A university laboratory studies how riders who are unsteady at low speed, older people above all, can be kept from falling. It needs one gyro-stabilised anti-fall bicycle with electric assistance: a machine that stands by itself at a standstill, rights itself after a push, and can be ridden. It will run only on the laboratory's own floor and dry paved yard. Staff change the control program between runs and repair the machine in their own workshop, so wearing parts should come from ordinary bicycle and automation suppliers. Visitors stand close by and want to see the stabiliser work. Anyone beside the machine must be able to stop it with one blow. If power fails, it must still not fall over.

| Need | Target or limit |
|---|---|
| Number | 1 a year |
| Rider | 60 kg |
| Rights itself at a standstill | from 7° empty, from 3° with the rider |
| Rest without power | leaning 10° at most |
| Side fall with the rider aboard | 1,600 N where it is caught |
| Load on one pedal | 900 N |
| Blow on the emergency stop | 250 N |
| Instruments carried ahead of the rider | 3 kg |
| Size, laptop open | 1.8 m long, 0.8 m wide, 1.6 m high |
| Mass without rider | 95 kg at most |
| Assistance | 250 W, up to 24 km/h |
| Stabiliser motors | 48 V, 600 W in all |
| Ready after switching on | within 2 min |
| Running at full rated power | 10 min at least |
| Laptop to be carried | 296 × 195 mm |
| Spinning parts of the stabiliser | in view, out of reach |
| Front wheel with its fastening slack | stays in, ISO 4210-2 |
| Parts and outside work | €25,000 |

# The design

## How much momentum keeps it up

I budget 76 kg for the machine, with its centre of gravity 0.8 m up. Treated as a point mass, it needs a roll impulse of m·√(g·h³)·lean: 76 × 2.24 × 0.122 = 21 N m s from 7°. With the rider it is 136 kg at about 0.86 m, and 3° needs 136 × 2.50 × 0.052 = 18 N m s.

A steel wheel 285 mm across, with a rim 36 wide and a 10 mm web, weighs about 8.5 kg and has 0.11 kg m². At 3,000 rpm it stores 0.11 × 314 = 35 N m s. Gravity keeps pulling during the stroke, which takes almost 0.3 s with its run-up, and costs about a third of that, which leaves 24. A plain disc of the same mass and diameter stores 27 and would leave only 18, so the mass goes into the rim.

## One upright wheel on a vertical axis

| Choice | Taken | Rejected |
|---|---|---|
| Number of gyros | One | Two full-size sets add about 19 kg; my sum by pieces is already 83 kg, so they pass 95. Two half-size sets double the servos, reducers and drives, the dearest parts, and work against the cost aim |
| Gimbal axis | Vertical, spin axis crosswise | Crosswise gimbal, upright spin axis: any imbalance lets the gimbal drop when power fails, so it needs a brake |
| Place | Over the rear wheel | Behind it, the 378 mm box makes the machine about 1,950 long; in the frame it sits between the rider's knees |

The single wheel has its price. Turning the bicycle at 0.5 rad/s puts 17 N m into roll, which the controller must answer. Near the end of gimbal travel the torque acts in pitch and moves up to 220/1.105 = 200 N between the wheels.

## Swinging a spinning wheel

At 360°/s the gimbal gives 35 × 6.28 = 220 N m of roll at mid-travel, and none at 90°.

| Axis | Needs | Gets |
|---|---|---|
| Gimbal | 50 N m to reach speed in 0.05 s (0.4 kg m²), plus 15 as the frame swings back at 0.43 rad/s | 400 W servo through a 50:1 strain-wave reducer: 39 N m rated, 98 peak, 3,000/50 = 60 rpm |
| Flywheel | 35/120 = 0.3 N m, plus drag | 200 W motor, direct: 0.64 N m |
| Rear wheel at 24 km/h | 29 N of drag (about 11 rolling, 18 air) × 0.25 m = 7.3 N m | 250 W hub motor: 9.4 N m |

The flywheel's two 6004 bearings stand 86.5 mm apart and see 220/0.0865 = 2.5 kN each. One is fixed; the other floats against a wave washer. The reducer's cross-roller bearing carries the gimbal, and a third 6004 396 mm above it takes 0.55 kN.

The end of the spin motor sweeps a radius of 176 mm. The panels stand at 185, so 9 mm stays clear.

Sensors bar outward torque at 90°. At 95° a steel arm meets polyurethane buffers. They take the gimbal's 8 J in 15 mm, with a peak that I estimate at 1.3 kN. At 100 mm radius that is 130 N m on the reducer.

## Taking 220 N m into a bicycle frame

Two 6 mm aluminium plates stand 186 mm apart, middle to middle, so roll torque loads each with 220/0.186 = 1.2 kN. Each is screwed to three spacers on the frame. Welding moves the frame, so the spacers are welded on solid, then drilled and tapped with the side plate as the jig. A riser and a bulkhead join the plates and carry the gyro box.

## Catching it when power is off

Drop-down legs would need power or a latch at the worst moment. Fixed side wheels need neither. Their lower outer edges are 48 mm up and about 340 mm out, so they touch at 8°: after the 7° from which the gyro must work, and before the 10° limit.

A fall of 1,600 N acts 238 mm outside the leg plate: 381 N m. In S355, 15 thick and 37 wide, that is 381,000/(37 × 15²/6) = 275 MPa.

## Pedals, instruments and the front wheel

A 900 N pedal load on a 165 mm crank is 149 N m. Four 5 mm dowels at 18 mm radius carry it into the chainring's spider, with 2.1 kN or 105 MPa of shear in each. Their holes are reamed in both pieces as a pair.

The instrument basket hangs from a bracket on the steerer and stands on a prop from the fork crown. In each fork end a bush sits 2 mm deep in a recess, so the axle cannot drop out of its slot when the nuts are slack.

## One blow cuts both motor rails

Each stabiliser drive has its own 48 V, 3 Ah pack, so a braking flywheel cannot feed the gimbal. The stop button carries no motor current. Its three contacts drop a two-pole contactor, disable both drives and open the assist controller's key line, while the logic stays on. A spacer stands directly under the button.

The spin motor's leads hang in a loop; ±90° needs no slip ring. Rear brake and gear casings run through guides under the beam and chainstays.

## Making one without tooling

| Pieces | Material | Process |
|---|---|---|
| Frame tubes, dropouts, eyes | S355 | Sawn, bent or laser-cut, TIG-welded; head cup seats bored in line afterwards |
| Fork blades, basket wire | S235 | Bent, welded |
| Flywheel and its shaft | C45 | Turned; balanced together by drilling the rim |
| Gimbal cheeks, bands, yokes | 6061-T6 | Milled from plate |
| Side plates, cross walls, floor, roof | 6061-T6 | Laser-cut, drilled, tapped; reducer seat bored |
| Battery trays, hood | 5052-H32 | Laser-cut, folded |
| Box panels; deck | Polycarbonate; ABS | Routed from sheet |
| Side-wheel plates, sleeves, legs | S355, zinc-plated | Laser-cut or sawn, welded |

Wheels, hub motor, brakes, reducer, motors, drives, packs and bearings are bought. Wearing parts are stock sizes: 47-406 and 47-305 tyres, 1/2 × 3/32 in chain, 6004 bearings.

## Putting it together and getting at it

The bicycle is built first, all but its saddle. The left side plate goes on, then the cross pieces one by one, then the right plate. Flywheel and shaft are balanced before the gimbal closes round them. The gyro is lowered in as a unit, and roof, panels, deck, packs and saddle follow. Packs charge in place through two sockets; the deck can be lifted after undoing four wing nuts. Staff change the control program from the laptop, through its USB link to the controller.

## Check against the brief

| Target | Verdict |
|---|---|
| Stands by itself, can be ridden | To be tested; the control that brings the gimbal back to centre is still to be worked out |
| 60 kg rider | To be tested with 600 N on the seat post |
| 7° empty, 3° with rider | To be tested; 24 N m s against 21 and 18, or 23 and 19 at 83 kg, from a centred gimbal |
| 10° without power | Met: 8° |
| 1,600 N side fall | To be tested: the plate holds, but I estimate 600 MPa in the rear axle, hence tempered 42CrMo4 |
| 900 N on a pedal | To be tested; dowels at 105 MPa |
| One blow stops it | Missed: the motors are cut, but the flywheel coasts until it gets the brake described below |
| 250 N on the stop | To be tested with the bought button; 2 MPa in the spacer |
| 3 kg of instruments | To be tested |
| Size | Met: 1.57 × 0.72 × 1.45 m, within 1.8 × 0.8 × 1.6 |
| 95 kg | Met: 76 kg budget, 83 kg by pieces |
| 250 W, 24 km/h | To be tested; the torque suffices on the level, but bends under 52 m need a lower speed |
| 48 V, 600 W | Met: 400 + 200 W |
| Ready in 2 min | To be tested: 35/0.64 = 55 s without drag |
| 10 min at full power | To be tested: 3 Ah/11 A = 16 min for the gimbal, 3 Ah/15 A = 12 min for the assistance |
| Laptop | Met: 296 × 195 mm fits the deck, which is 336 square |
| In view, out of reach | In view: met, with clear panels on all four sides. Out of reach: missed while the flywheel coasts after a stop, as a panel can then be unscrewed |
| ISO 4210-2 | To be tested |
| €25,000 | Not costed, so quotes are needed before release; served by one gimbal, bought units and plate work without tooling |

Weak spots, of which the first three stay open:
- The flywheel has no brake and coasts after a stop, with the clear box as its only guard. It still holds 5.4 kJ then, so before release it needs a brake that works without power and stops it before a panel can be unscrewed. The lower right panel has only two screws, so I allow 10 s: that takes 35/10 = 3.5 N m, over five times what the spin motor is rated for. Still to be worked out are a spring-applied brake that bears the heat, its seat on the shaft's right end, which stops inside the cheek, and a release lead across the gimbal that the coasting motor cannot keep live. The model has no such brake yet.
- The righting reserve is small, 1 N m s empty at 83 kg and 5 with the rider, so the rider starts upright. The finished machine must be weighed and its centre of gravity found; if it needs more than 24, the flywheel's rim must be wider.
- The side wheels limit lean in bends to 8°, a 32 m radius at 24 km/h. In a tighter bend one grounds and can throw the rider, so before anyone rides, staff cap the assistance in its controller and lock out the higher gears to suit 5° of lean in the course's tightest bend (24 km/h at 52 m, 10 km/h at 10 m), which leaves 3° for wobble and the gyro's roll torque. To lock gears out, they clamp the derailleur's wire with the shifter in top gear and the chain on the smallest sprocket allowed. For 10 m that is the one with 32 teeth, which gives 10 km/h at 71 rpm; a rider who pedals at 95 rpm there still grounds a wheel. Either a 36-tooth chainring must replace the 48, for 10 km/h at 95 rpm, or the course must have no bend under 17 m, which the laboratory has yet to answer.
- The legs can be set longer but not shorter.
- The drives are open to rain; the brief keeps the machine in the dry.

design.py (build123d, millimetres) builds the pieces and their assembly, and ends with product, the parts list, where each made piece names the folder of its shop programs. Its other words: bodies: what moves as one, the first standing still; joins: how the copies of a body hold; joints: a tree, each at 0 in the pose drawn; stops: copies that meet at the end of a range; couples: gears, screws, belts and cables; rolls: how it runs on the floor; cables: drawn only; order: each copy with the way it comes from, and how far; show: about six seconds of the product at work; along: threaded on before the wire is fixed; carries: the load of its use; yearly: how many are made in a year; spec: the ratings, loads, sizes and flows of such a product; drives: what moves each axis; tools: tool points with their payload; balances: it walks, flies, swims or balances; tolerances: datums, sizes and fits that matter, by piece. Part 1 of 5:

FILE: design.py
"""Gyro-stabilised anti-fall bicycle: an assist bicycle with a control-moment gyro over its rear wheel.

x runs forward from the rear axle, z up from the road; the chain side is -y.
"""
from functools import cache
from math import asin, atan2, cos, degrees, hypot, pi, radians, sin, sqrt, tan

from build123d import *


RIGHT, LEFT = -1, 1  # the sign of y on each side
SIDES = (RIGHT, LEFT)
PITCH = {3: 0.5, 4: 0.7, 5: 0.8, 6: 1, 8: 1.25, 10: 1.5}  # ISO 261 coarse threads
CLEAR = {3: 3.4, 4: 4.5, 5: 5.5, 6: 6.6, 8: 9}  # ISO 273 medium holes
SINK = 2.24  # ISO 10642 head, in diameters
DOWEL_D, DOWEL_TIGHT, DOWEL_SLIP = 5, 4.98, 5.02  # ISO 2338 m6, and the holes reamed for it
CLINCH_HOLE = 6.4  # for a self-clinching nut M5
PRESS, SLIP, LEAD_IN = 0.08, 0.04, 0.5  # on a shaft that is pressed in; off a pilot that is pushed in; at the mouth of its bore
EDGE_BREAK = 0.3  # off both edges of a side plate's outline, as the drives' leads lie on it


def polar(r, angle, centre=(0, 0)):
    return centre[0] + r * cos(radians(angle)), centre[1] + r * sin(radians(angle))


def ring_of(r, count, start=0):
    return [polar(r, start + 360 * k / count) for k in range(count)]


def corners(x, y):
    return [(-x, -y), (x, -y), (x, y), (-x, y)]


def slanted(along, across, angle, origin=(0, 0)):
    return polar(across, angle + 90, polar(along, angle, origin))


# Wheels: ETRTO 47-406 and 47-305
WHEELBASE, TYRE, REAR_BEAD_R, FRONT_BEAD_R, RIM_W = 1105, 47, 406 / 2, 305 / 2, 25
REAR_R, FRONT_R = REAR_BEAD_R + TYRE, FRONT_BEAD_R + TYRE
REAR_LACING = dict(count=36, cross=1, hub_r=100, hub_y=24, rim_r=REAR_BEAD_R - 6)
FRONT_LACING = dict(count=28, cross=2, hub_r=40, hub_y=26, rim_r=FRONT_BEAD_R - 6)
REAR_OLD, FRONT_OLD, DROPOUT_T, FORK_END_T = 142, 100, 8, 6  # over the locknuts, and the plates outside them
REAR_AXLE_D, AXLE_FLATS, FRONT_AXLE_D, AXLE_PLAY = 12, 10, 10, 0.3
AXLE_SLOT, AXLE_COLLAR = 20, 30  # the slot leans forward of the hanger; the collars lead a training leg's moment into the axle
SUN_R, PLANET_R = 13.5, 22.5  # pitch radii in the hub motor, module 1
RING_R = SUN_R + 2 * PLANET_R

# Frame
BB, SHELL_D, SHELL_W, SHELL_BORE = (564, 275), 42, 68, 33.75
SHELL_THREAD, SHELL_PITCH, SHELL_THREAD_L = 34.8, 1.058, 16  # JIS D 9418 bracket, 1.37 in x 24, left-handed on the chain side
BOX_TUBE, BOX_TUBE_L = dict(w=40, h=40, wall=2, r=3), 84
SEAT_FOOT, SEAT_RAKE = (515, BB[1] + BOX_TUBE["h"] / 2), 15
SEAT_D, SEAT_WALL, SEAT_L, SEAT_SLIT, POST_D = 35, 2, 372, (3, 30), 30.8
HEAD_RAKE, FORK_OFFSET, FORK_L, STEER_LOCK = 15, 32, 267, 70
HEAD_D, HEAD_ID, HEAD_L, CUP_D, CUP_DEPTH, CUP_BORE_L = 40, 32, 200, 34, 12, 14  # EC34 head cups
BEAM, BEAM_SLOPE, BEAM_AT = dict(w=32, h=90, wall=1.5, r=8), 11.5, 123  # its axis crosses the seat tube's at BEAM_AT
BOTTLE_X, BEAM_GUIDE_X = (255, 318), (280, 412)
STRUT_D, STRUT_WALL, STRUT_SLOPE = 30, 1.5, 52
LOCK, LOCK_AT, LOCK_L = dict(w=20, h=35, wall=1.5, r=3), 302, 54
STAY_Y = (REAR_OLD + DROPOUT_T) / 2
CHAINSTAY, CHAINSTAY_SLOPE, CHAINSTAY_BEND = dict(w=16, h=35, wall=1.5, r=7), 3, 105
CHAINSTAY_Y = (BOX_TUBE["w"] + CHAINSTAY["w"]) / 2
CHAINSTAY_PATH = [(70, -STAY_Y, 0), (130, -STAY_Y, 0), (400, -CHAINSTAY_Y, 0), (535, -CHAINSTAY_Y, 0)]
CHAINSTAY_GUIDE_X, STAY_BRACE_X = (105, 275, 430), 440
STAY_D, STAY_WALL, STAY_BEND, STAY_START, STAY_SLOPE, STAY_L, STAY_AT = 16, 1.5, 40, (33, 67), 42, 422, 345
STAY_FLAT, STAY_ROUND, STAY_VENT_AT = 12, 31, 60  # a seat stay's foot is pressed shut, stands on the dropout's edge and is welded on both sides
STAY_CAP_T, TONGUE_L, TONGUE_W = 3, 12, 20  # a cap shuts the chainstay round the dropout's tongue
BRIDGE_D, BRACE_WALL, VENT = 14, 1.5, 3
GUIDE_D, GUIDE_WALL, GUIDE_L = 10, 1.5, 12
RACK_EYES, RACK_EYE_H, RAIL_EYE, RAIL_EYE_H, EYE_FOOT, EYE_R, RACK_EYE_R = (126, 300), 30, 107, 42, 32, 8, 10
DROPOUT_EYE, EYE_HOLE, TORQUE_HOLE = (17, 78), 8, (55, 3)
HANGER, HANGER_STOP = (-8, -28), (-9, -43)  # standard derailleur hanger M10 x 1, and the tip of its lug for the tension screw
SHELF_T, SHELF_AT, SHELF_L, SHELF_W = 3, 47, 100, 60
ASSIST_Y, ASSIST_HOLES = 5, [(-92, 0), (-60, 0)]  # the assist box stands left of the centre plane, clear of the chain
SHELF_HOLES = [(x, ASSIST_Y + y) for x, y in ASSIST_HOLES]
LEAD_TIE_AT, KEY_LEAD_D = (0.8, 0.5), 2.5  # along the two straights of the left seat stay, and the lead that is tied there
TIE_W, TIE_T, CASING_TIE_AT, CASING_D, DISPLAY_LEAD_D = 2.5, 1, 16, 5, 3  # the casing's tie sits ahead of the beam's front guide

# Fork and steering
STEERER_D, STEERER_WALL, STEERER_TOP = 28.6, 1.8, 415  # 1 1/8 in
STAR_SEAT = (25.4, 30)  # bored for the star nut
CROWN_D, CROWN_LOW, CROWN_TOP, BLADE_AT = 35, -44, -12, -29
BLADE_D, BLADE_WALL, BLADE_KNEE, BLADE_END, BLADE_BENDS = 25, 2.5, -170, 45, (37.5, 150)
BLADE_Y, FIT_UP = (FRONT_OLD + FORK_END_T) / 2, 0.15  # the notch is wider than the crown by FIT_UP
BLADE_SLANT = degrees(atan2(FORK_OFFSET, FORK_L + BLADE_KNEE))
TIP_D, TIP_END, TIP_SLOT, TIP_SPIGOT, BLADE_VENT_AT = 16, 18, 15, 8, -80  # a solid cone closes each blade down on to its fork end
BLADE_TIES = (BLADE_END + 6, 140)  # up from the axle, and down from the head tube
HEAD_BEARING, HEAD_CONE = (30.15, 41, 6.5), 1.5  # 1 1/8 in cartridge with 45 degree seats
RACE_BORE, RACE_SEAT, RACE_H, CONE_RING_H = 30, 30.05, 3, 1.5  # crown race; the split ring stands CONE_RING_H over its bearing
LOWER_CUP, UPPER_CUP = (46, 10), (60, 11)
LIMIT_R, LIMIT_W, LIMIT_DEPTH, LIMIT_PIN_L = 25, 6, 6, 16
COVER_AT = HEAD_L + UPPER_CUP[1] + CONE_RING_H
COVER_H, STRIP_T, STEM_AT, STEM_H, STEM_REACH, BAR_AT = 26, 3, 383, 38, 48, 408
SPACER_AT, SPACER_BORE = COVER_AT + COVER_H + STRIP_T, 29
BAR_D, BAR_WALL, BAR_BEND = 22, 2, 45
BAR_HALF = [(0, 55, 0), (-18, 120, 169), (-97, 292, 190)]
BAR_PATH = [(x, -y, z) for x, y, z in BAR_HALF[::-1]] + BAR_HALF
BRACE_AT = 0.7  # of the riser's length
BRAKE_X, SEAT_WASHER = (29, 36), (18, 2.5)  # concave washers seat the caliper on the round crown: across, and thick in the middle
# A lever draws 14 of cable. The front pads meet the rim after 2.5; the rest is for the spring of casing and arms, and for wear
PAD_GAP, PAD_SQUEEZE, LEVER_PIVOT, LEVER_CABLE, LEVER_PULL = 2, 0.5, (27, 76), (53, 70), 30

# Mudguards
GUARD_W, GUARD_H, GUARD_CROWN, GUARD_T = 56, 20, 14, 1.5
FRONT_GUARD_R, FRONT_GUARD_ARC, FRONT_CLIP, FRONT_TAB = 221, (76, 183), 166, 123
REAR_GUARD_R, REAR_GUARD_ARC, REAR_CLIP, REAR_STAY_EYE = 277, (-2, 146), 120, 30
STAY_EYE = polar(REAR_STAY_EYE, REAR_CLIP)
GUARD_WIRE, CLIP_OFFSET, TAB_T, TAB_W, TRIM_ARC = 4, 7.5, 2, 16, 2
FRONT_HOOK_R, REAR_HOOK_R, AXLE_BUSH, STAY_BUSH = 10, 6.5, (10.5, 26, 2.5), (CLEAR[5], 16, 2)  # bushes: bore, flange, its thickness
AXLE_RECESS = (16, 2)  # the axle bush's neck sits in the fork end and keeps the wheel in with slack nuts (ISO 4210-2)

# Basket: sizes to the middle of its ribs
BASKET_AT, BASKET_H, BASKET_L, BASKET_W, BASKET_TOP_W = (1163, 0, 547), 190, 200, 210, 266
RIB_D, RIB_BEND, HOOP_BEND, RIB_PITCH = 3, 15, 22, 26
HOOPS = [(190, 6), (168, 3), (122, 4), (92, 3), (62, 4), (32, 4)]  # height, wire
LONG_RIB_Y = [-85, -51, -17, 17, 51, 85]
SOLE_X, SOLE_W, SOLE_HOLES = (-85, 60), 44, [(-65, 0), (39, 0)]
BRACKET_W, BRACKET_DROP, BRACKET_HOLE_DROP, BRACKET_HOLE_Y, CLAMP_T = 44, 24, 15, 12.5, 5

# Chain drive: ISO 606 1/2 x 3/32 in
CHAIN_PITCH, CHAIN_Y, ROLLER_R, RING_TEETH, COG_TEETH, JOCKEY_TEETH = 12.7, -40, 3.8, 48, (32, 24, 21, 18, 16, 14), 11
JOCKEYS = [(57, 157), (138, 129)]
CRANK_L, CRANK_ANGLE, CRANK_Y, CRANK_HUB_D, CRANK_TIP_D, CRANK_PILOT = 165, 76, 41, 46, 26, 24
CRANK_STEPS, CRANK_SEAT, CRANK_RECESS, PULLER_THREAD = (6, 14, 28), 19, 22, 7  # the recess has the puller's thread, M22 x 1
SPINDLE_END, SPINDLE_TIP, TAPER = 58, 12.65, 2  # JIS square taper, a side; the bolt draws the crank up it and stays 2 off the tip
CRANK_ROUND, SPIDER_THREAD = 3, 12
PEDAL_THREAD, PEDAL_PITCH, PEDAL_TILT = 14.29, 1.27, 62  # 9/16 in x 20, left-handed in the left crank
SPIDER_SCREWS, RING_BOLTS, RING_BOLT_D = ring_of(18, 4, 45), ring_of(104 / 2, 4, 45), 10
SPIDER_DOWELS, SPIDER_DOWEL_DEPTH = ring_of(18, 4), 8  # they carry the pedalling torque, in holes reamed through spider and crank as a marked pair
SPIDER_T, RING_T, RING_GUARD_T, RING_GUARD_R, RING_INNER_R, RING_OPEN_R = CRANK_STEPS[0], 2, 3, 103, 43, 70
RIM_HOLES, RIM_HOLE, GUARD_CHAMFER = ring_of(95, 4), (5.5, 9), 0.8  # across, and countersunk to
RAIL_Y, RAIL_T, RAIL_W, RAIL_BOSS = 46, 3, 8, (539, 397)

# Training wheels: they touch at 8 degrees of lean. A fall on to one with a rider aboard is 1600 N, and 380 N m at the root of its leg:
# the plate yields at 500 N m and the sleeve at 650
LEG_SWING, LEG_SLOPE, LEG_DROP, LEG_FOOT = 11, 25.5, 33, (53, 37)
LEG_PLATE_T, LEG_PAD_T = 15, 8  # the pad leaves room for the derailleur's link
SLEEVE, SLEEVE_L, SLEEVE_HOLES = dict(w=28, h=28, wall=2.5, r=4), 135, [20 + 33 * k for k in range(4)]
LEG, LEG_L, LEG_BOSS, TRAINER_D = dict(w=22, h=22, wall=2.5, r=4), 236, (36, 10), 140
LEG_FROM = 7  # the leg ends just off the plate, so it can be set longer but no shorter

# Mount of the gyro unit
PLATE_Y, PLATE_T, PLATE_TOP = 90, 6, 731
PLATE_OUTLINE = [(-205, PLATE_TOP, 10), (-198, 509, 8), (6, 354, 10), (6, 317, 10), (28, 317, 10), (28, 356, 10), (263, 527, 8),
                 (260, 572, 8), (226, 627, 8), (188, 661, 8), (188, PLATE_TOP, 5)]
SPARE_HOLES = [(-182, 687), (23, 513), (70, 470), (7, 624)]
SPARE_THREADS = [(-89, 437), (-28, 391), (-4, 393), (-11, 380), (16, 356), (12, 444), (-30, 499), (-6, 500)]  # on the right they keep their screws
CROSS_SPACERS, CROSS_D, CROSS_THREAD, EYE_SPACER_D = [(-166, 499), (185, 530), (70, 700), (-15, 590)], 16, 16, 16
RISER_T, RISER_X, RISER_BOLT_Y, RISER_LOW, RISER_SCREWS = 15, 162.5, 82, 700, (715,)
BULKHEAD_LOW, BULKHEAD_SCREWS, SWITCH_AT, SWITCH_HOLES = 530, (715, 635, 555), 680, 28
CHARGE_Y, CHARGE_HOLE, CHARGE_HOLES = 60, 24, [(-9.5, 12), (9.5, -12)]  # D-size panel sockets
CONTACTOR_AT, CONTACTOR_HOLES, RETURN_AT, RETURN_HOLES = 590, [(-46, 0), (46, 0)], 645, [(-42, 0), (42, 0)]  # on the bulkhead's inner face
DRIVE_AT, DRIVE_SIZE, DRIVE_HOLES, COUPLER_AT = (-104, 612), (112, 190, 36), corners(48, 90), (70, 590)
PACK_AT, PACK_SLOPE, PACK_STEP, CELL, CELLS, PACK_H = (205, 542), 29, (-15, 58), 23, (8, 5), 50
PACK_L, PACK_W = CELL * CELLS[0], CELL * CELLS[1] + 3
PACK_HOLES = [(CELL, -CELL / 2), (PACK_L - CELL, CELL / 2)]
TRAY_T, TRAY_CORNER, TRAY_EAR, TRAY_HOLES = 3, 10, (62, 28), [(15, 16), (47, 16)]
TRAY_PLAY, TRAY_PIN, TRAY_FEET = 0.3, (-DOWEL_D / 2, 14), corners(70, 40)  # unscrewed, a tray leans on two pins, the upper one with its feet on the lower pack
HOOD_X, HOOD_TOP, HOOD_LOW, HOOD_TAIL, HOOD_HOLES = (44, 167), 171, 117, (-2, 148), [(8, 133), (34, 133)]
HOOD_SLOTS, HOOD_SLOT, RESISTOR_HOLES = [(75, 141), (108, 141), (141, 141)], (30, 20), [(105, -42), (105, 42)]

# Gyro box
GYRO_X, BOX, FLOOR_AT, BOX_PLATE_T, POST, POST_L = -20, 370, 800, 12, 30, 394
FLOOR_TOP = FLOOR_AT + BOX_PLATE_T
ROOF_AT = FLOOR_TOP + POST_L
ROOF_TOP = ROOF_AT + BOX_PLATE_T
POST_AT = (BOX - POST) / 2
GUSSET, GUSSET_T, GUSSET_HOLE = 50, 6, 42
PANEL_T, PANEL_SEAM, PANEL_SCREWS = 4, 930, (15, POST_L / 2, POST_L - 15)
DECK, DECK_T, DECK_GAP, DECK_SPACER_D, DECK_HOLES = 336, 5, 22, 14, corners(151, 151)
DECK_TOP = ROOF_TOP + DECK_GAP + DECK_T
LAPTOP_AT, LAPTOP, STRAP_X = (-50, 0), (195, 296, 18), 22
STOP_AT, TERMINAL_AT, STOP_HOLES, TERMINAL_HOLES = (113, -50), (85, -135), [(-22, -22), (22, 22)], [(-20, 0), (20, 0)]
CONTROLLER_AT, CONTROLLER_HOLES = (0, -167), [(-45, 0), (45, 0)]
IMU_AT, IMU_HOLES = (135, 0), [(0, -36), (0, 36)]
BOARD_AT, BOARD, BOARD_T, BOARD_HOLES, BOARD_GAP = (105, -105), (80, 56), 1.6, corners(35, 23), 10
BOARD_PLUGS = {"supply": (-31, 2), "controller": (-2, -21), "encoder": (-24, -13), "rear limit": (-23, 21), "home": (-10, 21), "front limit": (3, 21), "inertial": (20, 21),
               "left drive": (31, 10), "right drive": (31, -6), "stop": (22, -21)}
CABLE_HOLES, CABLE_HOLE_D = [(0, 135), (-95, -130)], 15.5

# Gimbal and flywheel
SPIN_Z, GIMBAL_RANGE, GIMBAL_STOP, REDUCTION = 1023, 90, 95, 50
WHEEL_D, WHEEL_RIM_R, WHEEL_W, WHEEL_WEB, WHEEL_PILOT, WHEEL_SCREWS = 285, 122, 36, 10, 30, ring_of(26, 6)
MAIN_BEARING, WAVE_GAP, FLOAT_IN = (20, 42, 12), 2, 1.5  # 6004-2Z; the one at the motor stands FLOAT_IN out of its cheek and floats 1 each way
CHEEK_W, CHEEK_T, CHEEK_L, CHEEK_Y, CHEEK_HOLE, CHEEK_SLOT, CHEEK_SLOT_AT = 90, 15, 334, 38, 32, (75, 24), 97
BAND_L, BAND_H, BAND_T, BAND_HOLE, BAND_END_SCREWS, BAND_THREAD = 292, 76, 10, 34, 24, 12
BAND_SCREWS = [(x, y) for x in (-33.5, 33.5) for y in (-30, 0, 30)]
BRIDGE_T, BRIDGE_SCREW_X, BRIDGE_THREAD, PILOT = 18, 28, 14, 20
DOWEL_L, DOWEL_DEPTH, GIMBAL_CLIP = 16, 10, (26, -123)
BRIDGE_AT = (CHEEK_L - BRIDGE_T) / 2
MOTOR, MOTOR_PILOT, MOTOR_HOLES, MOTOR_FLANGE_T = 60, 50, ring_of(35, 4, 45), 8  # frame 60
MOTOR_SHAFT, MOTOR_SHAFT_L, SHAFT_FLAT, SPIN_MOTOR_L, SERVO_L = 14, 28, 6, 68, 100
BELL_D, BELL_L, BELL_WINDOW, COUPLING_AT, COUPLING_L, SHAFT_END = 84, 52, 14, 58, 40, 75
COUPLING_SCREWS = (8, COUPLING_L - 8)
REDUCER_D, REDUCER_PILOT, REDUCER_SPIGOT, REDUCER_T, REDUCER_TOP = 107, 86, 72, 16, 28  # size 25 unit
REDUCER_HOLES, OUTPUT_HOLES, SERVO_FLANGE_T, SERVO_THREAD = ring_of(48, 8, 22.5), ring_of(21, 6), 20, 9.5
ARM_T, ARM_W, ARM_L, SENSOR_R, SENSOR_HOLES = 20, 20, 112, 72, (-9, 9)
# A buffer takes the gimbal's 8 J at full speed in 15 of stroke: 1.3 kN, or 130 N m against the 186 that the reducer bears once
BUMPER_D, BUMPER_L, BUMPER_R, BUMPER_STUD = 25, 30, 100, 14
STOP_POST, STOP_POST_H, STOP_POST_HOLES, STOP_POST_THREAD = (30, 20), 40, [(-9, 0), (9, 0)], 15
SHAFT_THREAD, GENERATOR_TOP = 14, -5  # the wave generator is screwed on the end of the servo's shaft
ADAPTER_AT = FLOOR_AT + REDUCER_TOP + ARM_T
ADAPTER_L = SPIN_Z - CHEEK_L / 2 - ADAPTER_AT
BUMPER_H = FLOOR_AT + REDUCER_TOP + ARM_T / 2 - FLOOR_TOP
STOP_POSTS = [Rot(0, 0, 90 + s * GIMBAL_STOP) * Pos(BUMPER_R, s * (ARM_W / 2 + BUMPER_L + STOP_POST[1] / 2), 0) * Rot(0, 0, 90 - 90 * s) for s in SIDES]
LIMIT_AT = GIMBAL_RANGE + degrees(asin(ARM_W / 2 / SENSOR_R))  # the arm's edge reaches a limit sensor at the end of the range
SENSOR_ANGLES = (90 - LIMIT_AT, 90, 90 + LIMIT_AT)
PIVOT_SCREWS, PIVOT_FLANGE, HOUSING_D, HOUSING_SCREWS, HOUSING_FLANGE = ring_of(22, 4, 45), (58, 6), 52, ring_of(33, 4, 45), (80, 6)
TOP_BEARING_AT, HOUSING_PLAY = ROOF_AT + 3, 1  # the housing finds its place on the pivot before it is tightened


# ---------------------------------------------------------------- places

def right(x, y, z, turn=0):
    """A place whose X runs forward and Y up, so that Z points to the right of the bicycle."""
    return Location((x, y, z), (90, 0, turn))


def facing(point, way, x=None):
    return Location(Plane(point, x_dir=x, z_dir=way))


def outward(side, x, y, z, turn=0):
    """A place y from the centre plane whose Z points away from it and whose X is turned up from forward."""
    return facing((x, side * y, z), (0, side, 0), (cos(radians(turn)), 0, sin(radians(turn))))


def between(x, y, z, t, side, turn=0):
    """A plate of thickness t whose inner face is y from the centre plane, drawn as seen from the right."""
    return right(x, -y if side == RIGHT else y + t, z, turn)


def at(place, x=0, y=0, z=0):
    return (place * Pos(x, y, z)).position


def way(place, x, y, z):
    return at(place, x, y, z) - place.position


FLIP = Rot(180, 0, 0)
REAR, FRONT = right(0, 0, REAR_R), right(WHEELBASE, 0, FRONT_R)
STEER = Pos(WHEELBASE, 0, FRONT_R) * Rot(0, -HEAD_RAKE, 0) * Pos(-FORK_OFFSET, 0, FORK_L)
SEAT = Pos(SEAT_FOOT[0], 0, SEAT_FOOT[1]) * Rot(0, -SEAT_RAKE, 0)
BEAM_PLACE = Pos(at(SEAT, z=BEAM_AT)) * Rot(0, -BEAM_SLOPE, 0)
STRUT_PLACE = Pos(BB[0], 0, BB[1]) * Rot(0, -STRUT_SLOPE, 0)
CHAINSTAY_PLACE = Pos(0, 0, REAR_R) * Rot(0, -CHAINSTAY_SLOPE, 0)
STAY_PLACE = Pos(STAY_START[0], 0, REAR_R + STAY_START[1]) * Rot(0, -STAY_SLOPE, 0)
BAR_PLACE = Pos(at(STEER, STEM_REACH, 0, BAR_AT))
BASKET = Pos(BASKET_AT)
PACK = Pos(PACK_AT[0], 0, PACK_AT[1]) * Rot(0, -PACK_SLOPE, 0)
TRAYS = [PACK, PACK * Pos(PACK_STEP[0], 0, PACK_STEP[1])]
GYRO, SPIN = Pos(GYRO_X, 0, 0), right(GYRO_X, 0, SPIN_Z)
CRANKS = {RIGHT: outward(RIGHT, BB[0], CRANK_Y, BB[1], CRANK_ANGLE), LEFT: outward(LEFT, BB[0], CRANK_Y, BB[1], CRANK_ANGLE + 180)}
STAY_EYES = [DROPOUT_EYE] + [slanted(s, RACK_EYE_H, STAY_SLOPE, STAY_START) for s in RACK_EYES]
MOUNT_EYES = [(x, REAR_R + z) for x, z in STAY_EYES]
RAIL_REAR = slanted(RAIL_EYE, -RAIL_EYE_H, STAY_SLOPE, (STAY_START[0], REAR_R + STAY_START[1]))


# ---------------------------------------------------------------- features

def rod(d, z0, z1, mode=Mode.ADD):
    with Locations((0, 0, (z0 + z1) / 2)):
        Cylinder(d / 2, abs(z1 - z0), mode=mode)


def bore(d, z0, z1, points=((0, 0),)):
    with Locations(*points):
        rod(d, z0, z1, Mode.SUBTRACT)


def block(x0, x1, y0, y1, z0, z1, mode=Mode.ADD, r=0):
    """A box between two corners; r rounds its upright edges."""
    with BuildSketch(Plane.XY.offset(min(z0, z1))) as plan:
        with Locations(((x0 + x1) / 2, (y0 + y1) / 2)):
            RectangleRounded(abs(x1 - x0), abs(y1 - y0), r) if r else Rectangle(abs(x1 - x0), abs(y1 - y0))
    extrude(plan.sketch, abs(z1 - z0), mode=mode)


def tapped(d, depth, places):
    """Blind threads that go down from the places, drilled 2.5 pitches deeper."""
    core, low = (d - PITCH[d]) / 2, depth + 2.5 * PITCH[d]
    with BuildPart() as hole:
        turned([(0, 0), (d / 2, 0), (d / 2, -depth), (core, -depth), (core, -low), (0, -low - 0.6 * core)])
    with Locations(*places):
        add(hole.part, mode=Mode.SUBTRACT)


def countersunk(d, t, places):
    """Holes for ISO 10642 screws, down from the places through a thickness t."""
    with BuildPart() as hole:
        turned([(0, 0), (SINK * d / 2, 0), (CLEAR[d] / 2, (CLEAR[d] - SINK * d) / 2), (CLEAR[d] / 2, -t), (0, -t)])
    with Locations(*places):
        add(hole.part, mode=Mode.SUBTRACT)


def turned(points, mode=Mode.ADD):
    """Revolves (r, z) about Z; a third number chamfers that corner."""
    out = []
    for before, here, after in zip([points[-1], *points], points, [*points[1:], points[0]]):
        corner = Vector(here[:2])
        out += [corner + (Vector(n[:2]) - corner).normalized() * here[2] for n in (before, after)] if len(here) > 2 else [corner]
    revolve(Face(Wire.make_polygon([(p.X, 0, p.Y) for p in out])), Axis.Z, mode=mode)


def bent_line(points, radii):
    """Straights through the points, with an arc at each corner."""
    points = [Vector(p) for p in points]
    radii = radii if isinstance(radii, (list, tuple)) else [radii] * len(points)
    edges, start = [], points[0]
    for a, b, c, r in zip(points, points[1:], points[2:], radii):
        into, out = (b - a).normalized(), (c - b).normalized()
        cut = r * tan(radians(into.get_angle(out)) / 2)
        if (b - into * cut - start).length > 1e-4:
            edges.append(Edge.make_line(start, b - into * cut))
        if cut > 1e-6:
            edges.append(Edge.make_tangent_arc(b - into * cut, into, b + out * cut))
        start = b + out * cut
    if (points[-1] - start).length > 1e-4:
        edges.append(Edge.make_line(start, points[-1]))
    return Wire(edges)


def outline(points, r=0):
    """A flat face through (x, y); a third number is that corner's radius."""
    flat = [p[:2] for p in points]
    start = (Vector(flat[0]) + Vector(flat[-1])) / 2
    face = Face(bent_line([start, *flat, start], [p[2] if len(p) > 2 else r for p in points]))
    return face if face.normal_at().Z > 0 else -face


def plate(points, z0, z1, r=0, mode=Mode.ADD, plane=Plane.XY):
    extrude(plane.offset(z0) * outline(points, r), z1 - z0, dir=plane.z_dir, mode=mode)


def section(plane, d=0, wall=0, w=0, h=0, r=0):
    """Round or box stock, seen from its end."""
    with BuildSketch(plane) as end:
        Circle(d / 2) if d else RectangleRounded(w, h, r)
        if wall:
            Circle(d / 2 - wall, mode=Mode.SUBTRACT) if d else RectangleRounded(w - 2 * wall, h - 2 * wall, r - wall, mode=Mode.SUBTRACT)
    return end.sketch


def tube(x0, x1, **stock):
    extrude(section(Plane.YZ.offset(x0), **stock), x1 - x0)


def bent(points, radii, **stock):
    heading = Vector(points[1]) - Vector(points[0])
    sweep(section(Plane(points[0], x_dir=None if "d" in stock else (0, 1, 0), z_dir=heading), **stock), bent_line(points, radii))


def notch(d, place, reach=600):
    """Fishmouth for the tube that stands along Z of the place."""
    with Locations(place):
        Cylinder(d / 2, reach, mode=Mode.SUBTRACT)


def mitre(place):
    """Takes off what lies above the place."""
    with Locations(place):
        Box(200, 200, 100, align=(Align.CENTER, Align.CENTER, Align.MIN), mode=Mode.SUBTRACT)


def folded(points, t, y0, y1, plane=Plane.XZ):
    """Sheet of thickness t whose middle follows the points, folded on a radius of one thickness."""
    line = [plane.from_local_coords((u, v, -y1)) for u, v in points]
    heading = (line[1] - line[0]).normalized()
    edge = Plane(line[0], x_dir=plane.z_dir, z_dir=heading) * outline([(0, -t / 2), (y1 - y0, -t / 2), (y1 - y0, t / 2), (0, t / 2)])
    sweep(edge, bent_line(line, 1.5 * t))


def pitch_r(teeth):
    return teeth * CHAIN_PITCH / (2 * pi)


def sprocket(teeth, phase=0):
    """Tooth form for a 1/2 in roller chain; a roller sits at the angle phase."""
    r, seat, edges, step = pitch_r(teeth), ROLLER_R + 0.3, [], 360 / teeth
    for k in range(teeth):
        a = phase + k * step
        flank = [polar(seat, a + turn, polar(r, a)) for turn in (250, 180, 110)]
        tip = [polar(r + 2.8, a + step / 2 + s * degrees(0.6 / r)) for s in (-1, 1)]
        edges.append(Edge.make_three_point_arc(*flank))
        edges += Wire.make_polygon([flank[2], *tip, polar(seat, a + step + 250, polar(r, a + step))], close=False).edges()
    return Face(Wire(edges))


# ---------------------------------------------------------------- frame

HEAD_ON_BEAM = BEAM_PLACE.inverse() * STEER
BEAM_L = HEAD_ON_BEAM.position.X + HEAD_ON_BEAM.position.Z * tan(radians(HEAD_RAKE - BEAM_SLOPE))
SEAT_ON_BEAM = BEAM_PLACE.inverse() * SEAT
STRUT_L = (-BEAM["h"] / 2 - at(BEAM_PLACE.inverse() * STRUT_PLACE).Z) / sin(radians(STRUT_SLOPE - BEAM_SLOPE))
BRIDGE_R = REAR_GUARD_R + BRIDGE_D / 2  # both bridges touch the mudguard
AXLE_ON_STAY = at(STAY_PLACE.inverse() * REAR)
STAY_BRIDGE = slanted(AXLE_ON_STAY.X + sqrt(BRIDGE_R**2 - AXLE_ON_STAY.Z**2), 0, STAY_SLOPE, STAY_START)
BRIDGE_ANGLES = (CHAINSTAY_SLOPE, degrees(atan2(STAY_BRIDGE[1], STAY_BRIDGE[0])))
SPLAY = degrees(atan2(STAY_Y - CHAINSTAY_Y, CHAINSTAY_PATH[2][0] - CHAINSTAY_PATH[1][0]))
SEAT_ON_STAY = STAY_PLACE.inverse() * SEAT * Pos(0, 0, STAY_AT)


def chainstay_y(x):
    return min(STAY_Y, max(CHAINSTAY_Y, STAY_Y - (x - CHAINSTAY_PATH[1][0]) * tan(radians(SPLAY))))


LOWER_BRIDGE_HALF = chainstay_y(BRIDGE_R) - CHAINSTAY["w"] / 2 / cos(radians(SPLAY))


@cache
def make_head_tube():  # its seats are bored in line after welding
    with BuildPart() as p:
        seat = CUP_BORE_L
        turned([(HEAD_D / 2, 0), (HEAD_D / 2, HEAD_L), (CUP_D / 2, HEAD_L, 0.5), (CUP_D / 2, HEAD_L - seat), (HEAD_ID / 2, HEAD_L - seat),
                (HEAD_ID / 2, seat), (CUP_D / 2, seat), (CUP_D / 2, 0, 0.5)])
    return p.part


@cache
def make_bracket_shell():
    with BuildPart() as p:
        rod(SHELL_D, -SHELL_W / 2, SHELL_W / 2)
        bore(SHELL_BORE, -SHELL_W / 2, SHELL_W / 2)
        for s in SIDES:
            bore(SHELL_THREAD, s * SHELL_W / 2, s * (SHELL_W / 2 - SHELL_THREAD_L))
    return p.part


@cache
def make_beam():
    with BuildPart() as p:
        tube(0, BEAM_L, **BEAM)
        notch(SEAT_D, SEAT_ON_BEAM)
        notch(HEAD_D, HEAD_ON_BEAM)
        bore(CLEAR[5], 0, BEAM["h"], [(x, 0) for x in BOTTLE_X])
    return p.part


@cache
def make_seat_tube():
    with BuildPart() as p:
        extrude(section(Plane.XY.offset(-10), d=SEAT_D, wall=SEAT_WALL), SEAT_L + 10)
        mitre(Rot(0, SEAT_RAKE, 0) * FLIP)
        plate([(-SEAT_SLIT[0] / 2, SEAT_L + 1), (-SEAT_SLIT[0] / 2, SEAT_L - SEAT_SLIT[1], SEAT_SLIT[0] / 2),
               (SEAT_SLIT[0] / 2, SEAT_L - SEAT_SLIT[1], SEAT_SLIT[0] / 2), (SEAT_SLIT[0] / 2, SEAT_L + 1)], 0, SEAT_D, mode=Mode.SUBTRACT, plane=Plane.YZ)
    return p.part


@cache
def make_bracket_box():  # carries the seat tube behind the shell
    with BuildPart() as p:
        tube(-BOX_TUBE_L, 0, **BOX_TUBE)
        notch(SHELL_D, Rot(90, 0, 0))
    return p.part


BEAM_ON_STRUT = STRUT_PLACE.inverse() * BEAM_PLACE
STRUT_BLANK = STRUT_L + BEAM["r"]


@cache
def make_strut():
    with BuildPart() as p:
        tube(0, STRUT_BLANK + STRUT_D, d=STRUT_D, wall=STRUT_WALL)
        notch(SHELL_D, Rot(90, 0, 0))
        extrude(BEAM_ON_STRUT * section(Plane.YZ, **{**BEAM, "wall": 0}), BEAM_L, mode=Mode.SUBTRACT)  # coped to the beam's round corners
        bore(VENT, 0, -STRUT_D, [(STRUT_L / 3, 0)])
    return p.part


@cache
def make_lock_bracket():
    with BuildPart() as p:
        tube(-LOCK_L, 0, **LOCK)
        notch(SEAT_D, Pos())
    return p.part


@cache
def make_chainstay():
    with BuildPart() as p:
        bent(CHAINSTAY_PATH, CHAINSTAY_BEND, **CHAINSTAY)
    return p.part


@cache
def make_stay_cap():
    with BuildPart() as p:
        extrude(section(Plane.XY, **{**CHAINSTAY, "wall": 0}), STAY_CAP_T)
        block(-(DROPOUT_T + AXLE_PLAY) / 2, (DROPOUT_T + AXLE_PLAY) / 2, -(TONGUE_W + AXLE_PLAY) / 2, (TONGUE_W + AXLE_PLAY) / 2, 0, STAY_CAP_T, Mode.SUBTRACT)
    return p.part


STAY_BRACE_HALF = CHAINSTAY_Y - CHAINSTAY["w"] / 2


@cache
def make_stay_brace():
    with BuildPart() as p:
        tube(-STAY_BRACE_HALF, STAY_BRACE_HALF, d=BRIDGE_D)
    return p.part


def seat_stay_path(side):
    return [(0, side * STAY_Y, 0), (STAY_L, side * STAY_Y, 0), tuple(SEAT_ON_STAY.position)]


def stay_vent(side):
    return Pos(STAY_VENT_AT, side * STAY_Y, -STAY_D / 2) * FLIP


def pressed_foot(inset, mode):
    """Where a seat stay goes from flat to round; inset: how far under its skin."""
    w, h = 2 * STAY_WALL + 0.1 * inset, pi * (STAY_D - STAY_WALL) / 2 + STAY_WALL
    ends = [(STAY_FLAT, w, h, 0.05), (STAY_ROUND, STAY_D + 0.1, STAY_D + 0.1, STAY_D / 2 - inset)]
    loft([section(Plane((x, -STAY_Y, 0), x_dir=(0, 1, 0), z_dir=(1, 0, 0)), w=a - 2 * inset, h=b - 2 * inset, r=r) for x, a, b, r in ends], mode=mode)
    return w, h


@cache
def make_right_seat_stay():
    with BuildPart() as p:
        w, h = pressed_foot(0, Mode.ADD)
        pressed_foot(STAY_WALL, Mode.SUBTRACT)
        block(0, STAY_FLAT, -STAY_Y - w / 2, -STAY_Y + w / 2, -h / 2, h / 2)
        bent([(STAY_ROUND, -STAY_Y, 0), *seat_stay_path(RIGHT)[1:]], STAY_BEND, d=STAY_D, wall=STAY_WALL)
        notch(SEAT_D, SEAT_ON_STAY)
        with Locations(stay_vent(RIGHT)):
            bore(VENT, 1, -STAY_D / 2)
    return p.part


@cache
def make_left_seat_stay():
    with BuildPart() as p:
        add(mirror(make_right_seat_stay(), Plane.XZ, mode=Mode.PRIVATE))
    return p.part


@cache
def make_lower_bridge():
    with BuildPart() as p:
        tube(-LOWER_BRIDGE_HALF - 5, LOWER_BRIDGE_HALF + 5, d=BRIDGE_D)
        for s in SIDES:
            mitre(Pos(s * LOWER_BRIDGE_HALF, 0, 0) * Rot(0, s * (90 - SPLAY), 0))
        bore(CLEAR[5], -BRIDGE_D, BRIDGE_D)
    return p.part


UPPER_BRIDGE_NOTCHES = [Pos(s * STAY_Y, 0, 0) * Rot(STAY_SLOPE - BRIDGE_ANGLES[1], 0, 0) for s in SIDES]


@cache
def make_upper_bridge():
    with BuildPart() as p:
        tube(-STAY_Y, STAY_Y, d=BRIDGE_D)
        for place in UPPER_BRIDGE_NOTCHES:
            notch(STAY_D, place)
        bore(CLEAR[5], -BRIDGE_D, BRIDGE_D)
    return p.part


def axle_hole(t, open_for=0):
    """For the rear axle with its flats; it runs on downward as a slot that is open_for long."""
    with BuildSketch() as slot:
        Circle((REAR_AXLE_D + (0 if open_for else AXLE_PLAY)) / 2)
        if open_for:
            Rectangle(REAR_AXLE_D, open_for, AXLE_SLOT, align=(Align.CENTER, Align.MAX))
        Rectangle(AXLE_FLATS + AXLE_PLAY, 100, AXLE_SLOT, mode=Mode.INTERSECT)
    extrude(slot.sketch, t, mode=Mode.SUBTRACT)


def dropout(heel):
    """The plate that both stays are welded to, with the axle's slot and the eyes for carrier and mudguard."""
    low = lambda x, y, *r: (*slanted(CHAINSTAY_PATH[0][0] - STAY_CAP_T + x, y, CHAINSTAY_SLOPE), *r)
    high = lambda x, y, *r: (*slanted(x, y, STAY_SLOPE, STAY_START), *r)
    tongue = [(0, 15), (0, TONGUE_W / 2), (TONGUE_L, TONGUE_W / 2, 2)]
    plate([*heel, (26, -18, 4), *[low(x, -y, *r) for x, y, *r in tongue], *[low(*q) for q in tongue[::-1]],
           (16, 19, 10), high(0, -14), high(0, 13), high(5, 13), high(5, 29, 9), high(-15, 29, 9), (0, 37, 6), (-25, 36, 8)], 0, DROPOUT_T)
    axle_hole(DROPOUT_T, 50)
    bore(EYE_HOLE, 0, DROPOUT_T, [DROPOUT_EYE])
    bore(5, 0, DROPOUT_T, [STAY_EYE])


@cache
def make_right_dropout():
    with BuildPart() as p:
        x, z = HANGER_STOP
        dropout([(-25, -12, 10), (-18, -38, 9), (x, -38), (x, z), (x + 5, z, 2), (4, -32, 8), (4, -18)])
        bore(10, 0, DROPOUT_T, [HANGER])
        bore(5, 0, DROPOUT_T, [TORQUE_HOLE])
    return p.part


@cache
def make_left_dropout():
    with BuildPart() as p:
        dropout([(-25, -18, 8)])
        bore(CLEAR[5], 0, DROPOUT_T, [TORQUE_HOLE])
    return p.part


def eye(height, r, hole):
    with BuildSketch() as side:
        Polygon((-EYE_FOOT / 2, STAY_D / 2), (EYE_FOOT / 2, STAY_D / 2), (r, height), (-r, height), align=None)
        with Locations((0, height)):
            Circle(r)
            Circle(hole / 2, mode=Mode.SUBTRACT)
    extrude(side.sketch, DROPOUT_T)


@cache
def make_rack_eye():
    with BuildPart() as p:
        eye(RACK_EYE_H, RACK_EYE_R, EYE_HOLE)
    return p.part


@cache
def make_rail_eye():
    with BuildPart() as p:
        eye(RAIL_EYE_H, EYE_R, CLEAR[5])
    return p.part


@cache
def make_assist_shelf():
    with BuildPart() as p:
        plate([(-SHELF_L, -SHELF_W / 2, 5), (-30, -SHELF_W / 2, 5), (-6, -14), (-6, 14), (-30, SHELF_W / 2, 5), (-SHELF_L, SHELF_W / 2, 5)], 0, SHELF_T)
        notch(SEAT_D, Pos())
        bore(CLEAR[5], 0, SHELF_T, SHELF_HOLES)
    return p.part


@cache
def make_cable_guide():
    with BuildPart() as p:
        tube(-GUIDE_L / 2, GUIDE_L / 2, d=GUIDE_D, wall=GUIDE_WALL)
    return p.part


def spacer(d, hole, length):
    turned([(hole / 2, 0), (d / 2, 0, 0.4), (d / 2, length, 0.4), (hole / 2, length)])


BOTTLE_BOSS_H, RAIL_BOSS_L, RAIL_BOSS_THREAD = 5, RAIL_Y - BEAM["w"] / 2, 12


@cache
def make_bottle_boss():
    with BuildPart() as p:
        spacer(10, 5, BOTTLE_BOSS_H)
    return p.part


@cache
def make_rail_boss():
    with BuildPart() as p:
        turned([(0, 0), (6, 0, 0.4), (6, RAIL_BOSS_L, 0.4), (0, RAIL_BOSS_L)])
        tapped(5, RAIL_BOSS_THREAD, [(0, 0, RAIL_BOSS_L)])
    return p.part


# ---------------------------------------------------------------- fork, headset and handlebar

BLADE_TIP = polar(BLADE_END, 90 + BLADE_SLANT, (FORK_OFFSET, -FORK_L))
BRAKE_HOLE = Pos(0, 0, BLADE_AT) * Rot(0, 90, 0)


@cache
def make_steerer():
    with BuildPart() as p:
        extrude(section(Plane.XY.offset(CROWN_LOW), d=STEERER_D, wall=STEERER_WALL), STEERER_TOP - CROWN_LOW)
        bore(STAR_SEAT[0], STEERER_TOP - STAR_SEAT[1], STEERER_TOP)
        notch(CLEAR[6], BRAKE_HOLE)
    return p.part


@cache
def make_crown():
    with BuildPart() as p:
        inside, seat = STEERER_D / 2 + 0.05, CROWN_TOP + RACE_H
        turned([(inside, CROWN_LOW), (CROWN_D / 2, CROWN_LOW, 0.5), (CROWN_D / 2, CROWN_TOP, 0.3), (RACE_SEAT / 2, CROWN_TOP), (RACE_SEAT / 2, seat, 0.3), (inside, seat)])
        notch(CLEAR[6], BRAKE_HOLE)
    return p.part


def blade_path(side):
    return [(0, 0, BLADE_AT), (0, side * BLADE_Y, BLADE_AT), (0, side * BLADE_Y, BLADE_KNEE), (BLADE_TIP[0], side * BLADE_Y, BLADE_TIP[1])]


def blade_vent(side):
    return outward(-side, 0, BLADE_D / 2 - BLADE_Y, BLADE_VENT_AT)


@cache
def make_right_blade():
    with BuildPart() as p:
        bent(blade_path(RIGHT), BLADE_BENDS, d=BLADE_D, wall=BLADE_WALL)  # one diameter down to the tip
        notch(CROWN_D + FIT_UP, Pos(), 100)
        with Locations(blade_vent(RIGHT)):
            bore(VENT, 1, -BLADE_D / 2)
    return p.part


@cache
def make_left_blade():
    with BuildPart() as p:
        add(mirror(make_right_blade(), Plane.XZ, mode=Mode.PRIVATE))
    return p.part


TIP_SLOT_W = FORK_END_T + 0.2


@cache
def make_blade_tip():
    with BuildPart() as p:
        spigot, top = BLADE_D / 2 - BLADE_WALL - 0.15, BLADE_END + TIP_SPIGOT
        turned([(0, TIP_END), (TIP_D / 2, TIP_END), (BLADE_D / 2, BLADE_END - 2), (BLADE_D / 2, BLADE_END), (spigot, BLADE_END), (spigot, top, 1), (0, top)])
        block(-BLADE_D, BLADE_D, -TIP_SLOT_W / 2, TIP_SLOT_W / 2, TIP_END, TIP_END + TIP_SLOT, Mode.SUBTRACT)
    return p.part


@cache
def make_fork_end():
    with BuildPart() as p:
        half = [(14, -14, 4), (15, 6, 20), (BLADE_D / 2, TIP_END + TIP_SLOT, 1)]
        plate(half + [(-q[0], *q[1:]) for q in half[::-1]], 0, FORK_END_T)
        r = (FRONT_AXLE_D + AXLE_PLAY) / 2
        plate([(-r, -20), (r, -20), (r, FRONT_AXLE_D / 2, r), (-r, FRONT_AXLE_D / 2, r)], 0, FORK_END_T, mode=Mode.SUBTRACT)
        bore(AXLE_RECESS[0], FORK_END_T - AXLE_RECESS[1], FORK_END_T)
    return p.part


def head_cup(d, height):
    """Its spigot goes down into the head tube; the bearing lies on a cone in the top."""
    spigot, r, cone = (CUP_D + PRESS) / 2, HEAD_BEARING[1] / 2, height - HEAD_BEARING[2] + HEAD_CONE
    turned([(15.5, -CUP_DEPTH), (spigot, -CUP_DEPTH, 0.6), (spigot, 0), (d / 2, 0, 1.5), (d / 2, height, 1), (r + 0.05, height, 0.4),
            (r + 0.05, cone + 0.05), (r - 2.5, cone - 2.5), (15.5, cone - 2.5)])


@cache
def make_lower_cup():
    with BuildPart() as p:
        head_cup(*LOWER_CUP)
    return p.part


LIMIT_SWEEP = STEER_LOCK - degrees((LIMIT_W - DOWEL_D) / 2 / LIMIT_R)


@cache
def make_upper_cup():
    with BuildPart() as p:
        head_cup(*UPPER_CUP)
        with BuildSketch(Plane.XY.offset(UPPER_CUP[1])):
            SlotArc(Edge.make_circle(LIMIT_R, start_angle=180 - LIMIT_SWEEP, end_angle=180 + LIMIT_SWEEP), LIMIT_W)
        extrude(amount=-LIMIT_DEPTH, mode=Mode.SUBTRACT)
    return p.part


STEERER_FIT, COVER_D, COVER_RIM, COVER_SLIT, COVER_SEAT = STEERER_D + 0.05, 40, 13, 2, 10.5
COVER_PINCH = outward(LEFT, 21, 9, COVER_RIM / 2)


@cache
def make_head_cover():
    """A slit clamp that carries the steering limit's pin: its M6 screw holds 55 N m and leaves the steerer unmarked. The slit points straight ahead."""
    with BuildPart() as p:
        rim = UPPER_CUP[0] / 2
        turned([(STEERER_FIT / 2, 0, 0.3), (rim, 0, 0.5), (rim, COVER_RIM, 0.5), (COVER_D / 2, COVER_RIM), (COVER_D / 2, COVER_H, 1), (STEERER_FIT / 2, COVER_H, 0.3)])
        bore(DOWEL_TIGHT, 0, COVER_RIM, [(-LIMIT_R, 0)])
        with Locations(COVER_PINCH):
            bore(COVER_SEAT, 0, rim)
            bore(CLEAR[6], 0, -COVER_PINCH.position.Y)
            bore(6, 0, -2 * rim)
        block(0, rim, -COVER_SLIT / 2, COVER_SLIT / 2, 0, COVER_H, Mode.SUBTRACT)
    return p.part


@cache
def make_stem_spacer():
    with BuildPart() as p:
        top = STEM_AT - SPACER_AT
        turned([(SPACER_BORE / 2, 0), (19.5, 0, 1), (19.5, 18), (16.5, 22), (16.5, top, 0.5), (SPACER_BORE / 2, top)])
    return p.part

@cache
def make_top_cap():
    with BuildPart() as p:
        turned([(CLEAR[6] / 2, -5), (14.2, -5, 0.4), (14.2, 0), (17, 0), (17, 3, 1.5), (CLEAR[6] / 2, 3)])
    return p.part


@cache
def make_handlebar():
    with BuildPart() as p:
        bent(BAR_PATH, BAR_BEND, d=BAR_D, wall=BAR_WALL)
    return p.part


RISER_WAY = Vector(BAR_HALF[1]) - Vector(BAR_HALF[0])
BRACE_END = Vector(BAR_HALF[0]) + RISER_WAY * BRACE_AT
BRACE_PLACE = BAR_PLACE * facing((BRACE_END.X, 0, BRACE_END.Z), (RISER_WAY.X, 0, RISER_WAY.Z), (0, 1, 0))
BRACE_NOTCHES = [Pos(s * BRACE_END.Y, 0, 0) * Rot(0, s * (90 - RISER_WAY.get_angle(Vector(0, 1, 0))), 0) for s in SIDES]


@cache
def make_bar_brace():
    with BuildPart() as p:
        tube(-BRACE_END.Y, BRACE_END.Y, d=BRIDGE_D, wall=BRACE_WALL)
        for place in BRACE_NOTCHES:
            notch(BAR_D, place)
        bore(VENT, 0, -BRIDGE_D)
    return p.part


# ---------------------------------------------------------------- mudguards

def guard_section(radius, grow=0):
    """Across the mudguard: x outward from the axle, y along it."""
    with BuildSketch() as cut:
        for inset, mode in ((-grow, Mode.ADD), (GUARD_T + grow, Mode.SUBTRACT)):
            r = (GUARD_W - GUARD_CROWN) / 2 - inset
            with Locations((radius - inset - 30, 0)):
                RectangleRounded(60, GUARD_W - 2 * inset, r, mode=mode)
        with Locations((radius - GUARD_H - grow, 0)):
            Rectangle(100, 100, align=(Align.MAX, Align.CENTER), mode=Mode.SUBTRACT)
    return cut.sketch


def radial(r, angle):
    """A place on a wheel's circle whose Z points outward and whose X runs along the axle."""
    return facing((*polar(r, angle), 0), (*polar(1, angle), 0), (0, 0, 1))


def mudguard(radius, arc, holes):
    revolve(Rot(0, 0, arc[0]) * Rot(90, 0, 0) * guard_section(radius), Axis.Z, arc[1] - arc[0])
    for angle, d in holes:
        notch(d, radial(radius, angle), 10)


FRONT_GUARD_HOLES = [(FRONT_TAB, CLEAR[4]), (FRONT_CLIP, CLEAR[4])]
REAR_GUARD_HOLES = [(BRIDGE_ANGLES[0], CLEAR[5]), (BRIDGE_ANGLES[1], CLEAR[5]), (REAR_CLIP, CLEAR[4])]


@cache
def make_front_mudguard():
    with BuildPart() as p:
        mudguard(FRONT_GUARD_R, FRONT_GUARD_ARC, FRONT_GUARD_HOLES)
    return p.part


@cache
def make_rear_mudguard():
    with BuildPart() as p:
        mudguard(REAR_GUARD_R, REAR_GUARD_ARC, REAR_GUARD_HOLES)
    return p.part


@cache
def make_guard_trim():
    with BuildPart() as p:
        revolve(Rot(0, 0, FRONT_GUARD_ARC[0] - TRIM_ARC / 2) * Rot(90, 0, 0) * guard_section(FRONT_GUARD_R, 1), Axis.Z, 1.5 * TRIM_ARC)
        add(make_front_mudguard(), mode=Mode.SUBTRACT)
    return p.part


def guard_stay_path(hook_at, hook_r, half, guard_r):
    """A hairpin over the mudguard with a hook at each end: its points and radii."""
    z, top = half + GUARD_WIRE / 2, guard_r + GUARD_WIRE / 2
    leg = [(hook_at + 8, -hook_r, z), (hook_at - hook_r, -hook_r, z), (hook_at - hook_r, hook_r, z), (hook_at + 35, hook_r, z), (top, CLIP_OFFSET, GUARD_W / 2 + 4)]
    radii = [hook_r, hook_r, 12, 12]
    return leg + [(x, y, -z) for x, y, z in leg[::-1]], radii + radii[::-1]


FRONT_STAY = guard_stay_path(0, FRONT_HOOK_R, FRONT_OLD / 2 + FORK_END_T, FRONT_GUARD_R)
REAR_STAY = guard_stay_path(REAR_STAY_EYE, REAR_HOOK_R, REAR_OLD / 2 + DROPOUT_T, REAR_GUARD_R)


@cache
def make_front_guard_stay():
    with BuildPart() as p:
        bent(*FRONT_STAY, d=GUARD_WIRE)
    return p.part


@cache
def make_rear_guard_stay():
    with BuildPart() as p:
        bent(*REAR_STAY, d=GUARD_WIRE)
    return p.part


def hook_bush(hook_r, hole, flange, t, sunk=0):
    """Its neck fills a stay's hook, so that the nut or screw clamps through solid steel."""
    neck, end = hook_r - GUARD_WIRE / 2 - 0.2, t + GUARD_WIRE + sunk
    turned([(hole / 2, 0), (flange / 2, 0, 0.4), (flange / 2, t), (neck, t), (neck, end, 0.3), (hole / 2, end)])


@cache
def make_axle_bush():
    with BuildPart() as p:
        hook_bush(FRONT_HOOK_R, *AXLE_BUSH, AXLE_RECESS[1])
    return p.part


@cache
def make_stay_bush():
    with BuildPart() as p:
        hook_bush(REAR_HOOK_R, *STAY_BUSH)
    return p.part


TAB_X, TAB_SLOPE = -(CROWN_D + TAB_T) / 2 - SEAT_WASHER[1], FRONT_TAB - HEAD_RAKE - 90
TAB_HOLE = polar(FRONT_GUARD_R + TAB_T / 2, TAB_SLOPE + 90, (FORK_OFFSET, -FORK_L))
TAB_LINE = [(TAB_X, BLADE_AT + 9), (TAB_X, TAB_HOLE[1] + (TAB_X - TAB_HOLE[0]) * tan(radians(TAB_SLOPE))), polar(-8, TAB_SLOPE, TAB_HOLE)]


@cache
def make_guard_tab():
    with BuildPart() as p:
        folded(TAB_LINE, TAB_T, -TAB_W / 2, TAB_W / 2)
        notch(CLEAR[6], BRAKE_HOLE)
        notch(CLEAR[4], Pos(TAB_HOLE[0], 0, TAB_HOLE[1]) * Rot(0, -TAB_SLOPE, 0), 6)
    return p.part


# ---------------------------------------------------------------- basket

END_LEAN, SIDE_LEAN = HEAD_RAKE, degrees(atan2((BASKET_TOP_W - BASKET_W) / 2, BASKET_H))


def basket_half(z, off=0):
    """Half the length and half the width at a height, off outside the ribs' middle."""
    return tuple(size / 2 + z * tan(radians(lean)) + off / cos(radians(lean)) for size, lean in ((BASKET_L, END_LEAN), (BASKET_W, SIDE_LEAN)))


def hoop_path(k):
    """It starts and ends at its butt weld."""
    x, y = basket_half(HOOPS[k][0], (HOOPS[k][1] + RIB_D) / 2)
    return [(-x, -0.2, 0), *[(*c, 0) for c in corners(x, y)], (-x, 0.2, 0)]


@cache
def make_hoop(k):
    with BuildPart() as p:
        bent(hoop_path(k), HOOP_BEND, d=HOOPS[k][1])
    return p.part


def rib_path(low, top, height):
    return [(0, -top, height), (0, -low, 0), (0, low, 0), (0, top, height)]


def rib_fan(k):
    return degrees(atan2(k * RIB_PITCH * (basket_half(BASKET_H)[0] / basket_half(0)[0] - 1), BASKET_H))


def cross_rib_path(k):
    return rib_path(basket_half(RIB_D)[1], basket_half(BASKET_H + 2)[1], (BASKET_H + 2 - RIB_D) / cos(radians(rib_fan(k))))


LONG_RIB_PATH = rib_path(basket_half(0)[0], basket_half(BASKET_H + 2)[0], BASKET_H + 2)


@cache
def make_cross_rib(k):
    with BuildPart() as p:
        bent(cross_rib_path(k), RIB_BEND, d=RIB_D)
    return p.part


@cache
def make_long_rib():
    with BuildPart() as p:
        bent(LONG_RIB_PATH, RIB_BEND, d=RIB_D)
    return p.part


@cache
def make_basket_sole():
    with BuildPart() as p:
        block(*SOLE_X, -SOLE_W / 2, SOLE_W / 2, 0, STRIP_T, r=5)
        bore(CLEAR[5], 0, STRIP_T, SOLE_HOLES)
    return p.part


BASKET_BACK = at(STEER.inverse() * BASKET, -BASKET_L / 2).X  # the back ribs lie parallel to the steerer
BRACKET_X = BASKET_BACK - (RIB_D + STRIP_T) / 2
BRACKET_HOLES = [(0, SPACER_BORE), (48, 24)]  # place and size
BRACKET_BOLTS = [Pos(BRACKET_X, s * BRACKET_HOLE_Y, -BRACKET_HOLE_DROP) * Rot(0, 90, 0) for s in SIDES]
BRACKET_LINE = [(-23, STRIP_T / 2), (BRACKET_X, STRIP_T / 2), (BRACKET_X, -BRACKET_DROP)]


@cache
def make_basket_bracket():
    with BuildPart() as p:
        folded(BRACKET_LINE, STRIP_T, -BRACKET_W / 2, BRACKET_W / 2)
        for x, d in BRACKET_HOLES:
            bore(d, 0, STRIP_T, [(x, 0)])
        for place in BRACKET_BOLTS:
            notch(CLEAR[5], place, 10)
    return p.part


@cache
def make_basket_clamp():
    with BuildPart() as p:
        block(-9, 9, -BRACKET_W / 2, BRACKET_W / 2, 0, CLAMP_T, r=4)
        bore(CLEAR[5], 0, CLAMP_T, [(0, s * BRACKET_HOLE_Y) for s in SIDES])
    return p.part


WASHER_T = 1.6
SOLE = BASKET * Pos(0, 0, -RIB_D / 2 - STRIP_T)
PROP_TOP = STEER.inverse() * SOLE * Pos(SOLE_HOLES[0][0], 0, -STRIP_T / 2)
PROP_X = CROWN_D / 2 + SEAT_WASHER[1] + STRIP_T / 2
PROP_LINE = [(PROP_X, BLADE_AT - 9), (PROP_X, BLADE_AT + 13), *[(at(PROP_TOP, x).X, at(PROP_TOP, x).Z) for x in (-20, 10)]]


@cache
def make_basket_prop():
    with BuildPart() as p:
        folded(PROP_LINE, STRIP_T, -TAB_W / 2, TAB_W / 2)
        notch(CLEAR[6], BRAKE_HOLE)
        notch(CLEAR[5], PROP_TOP, 8)
    return p.part
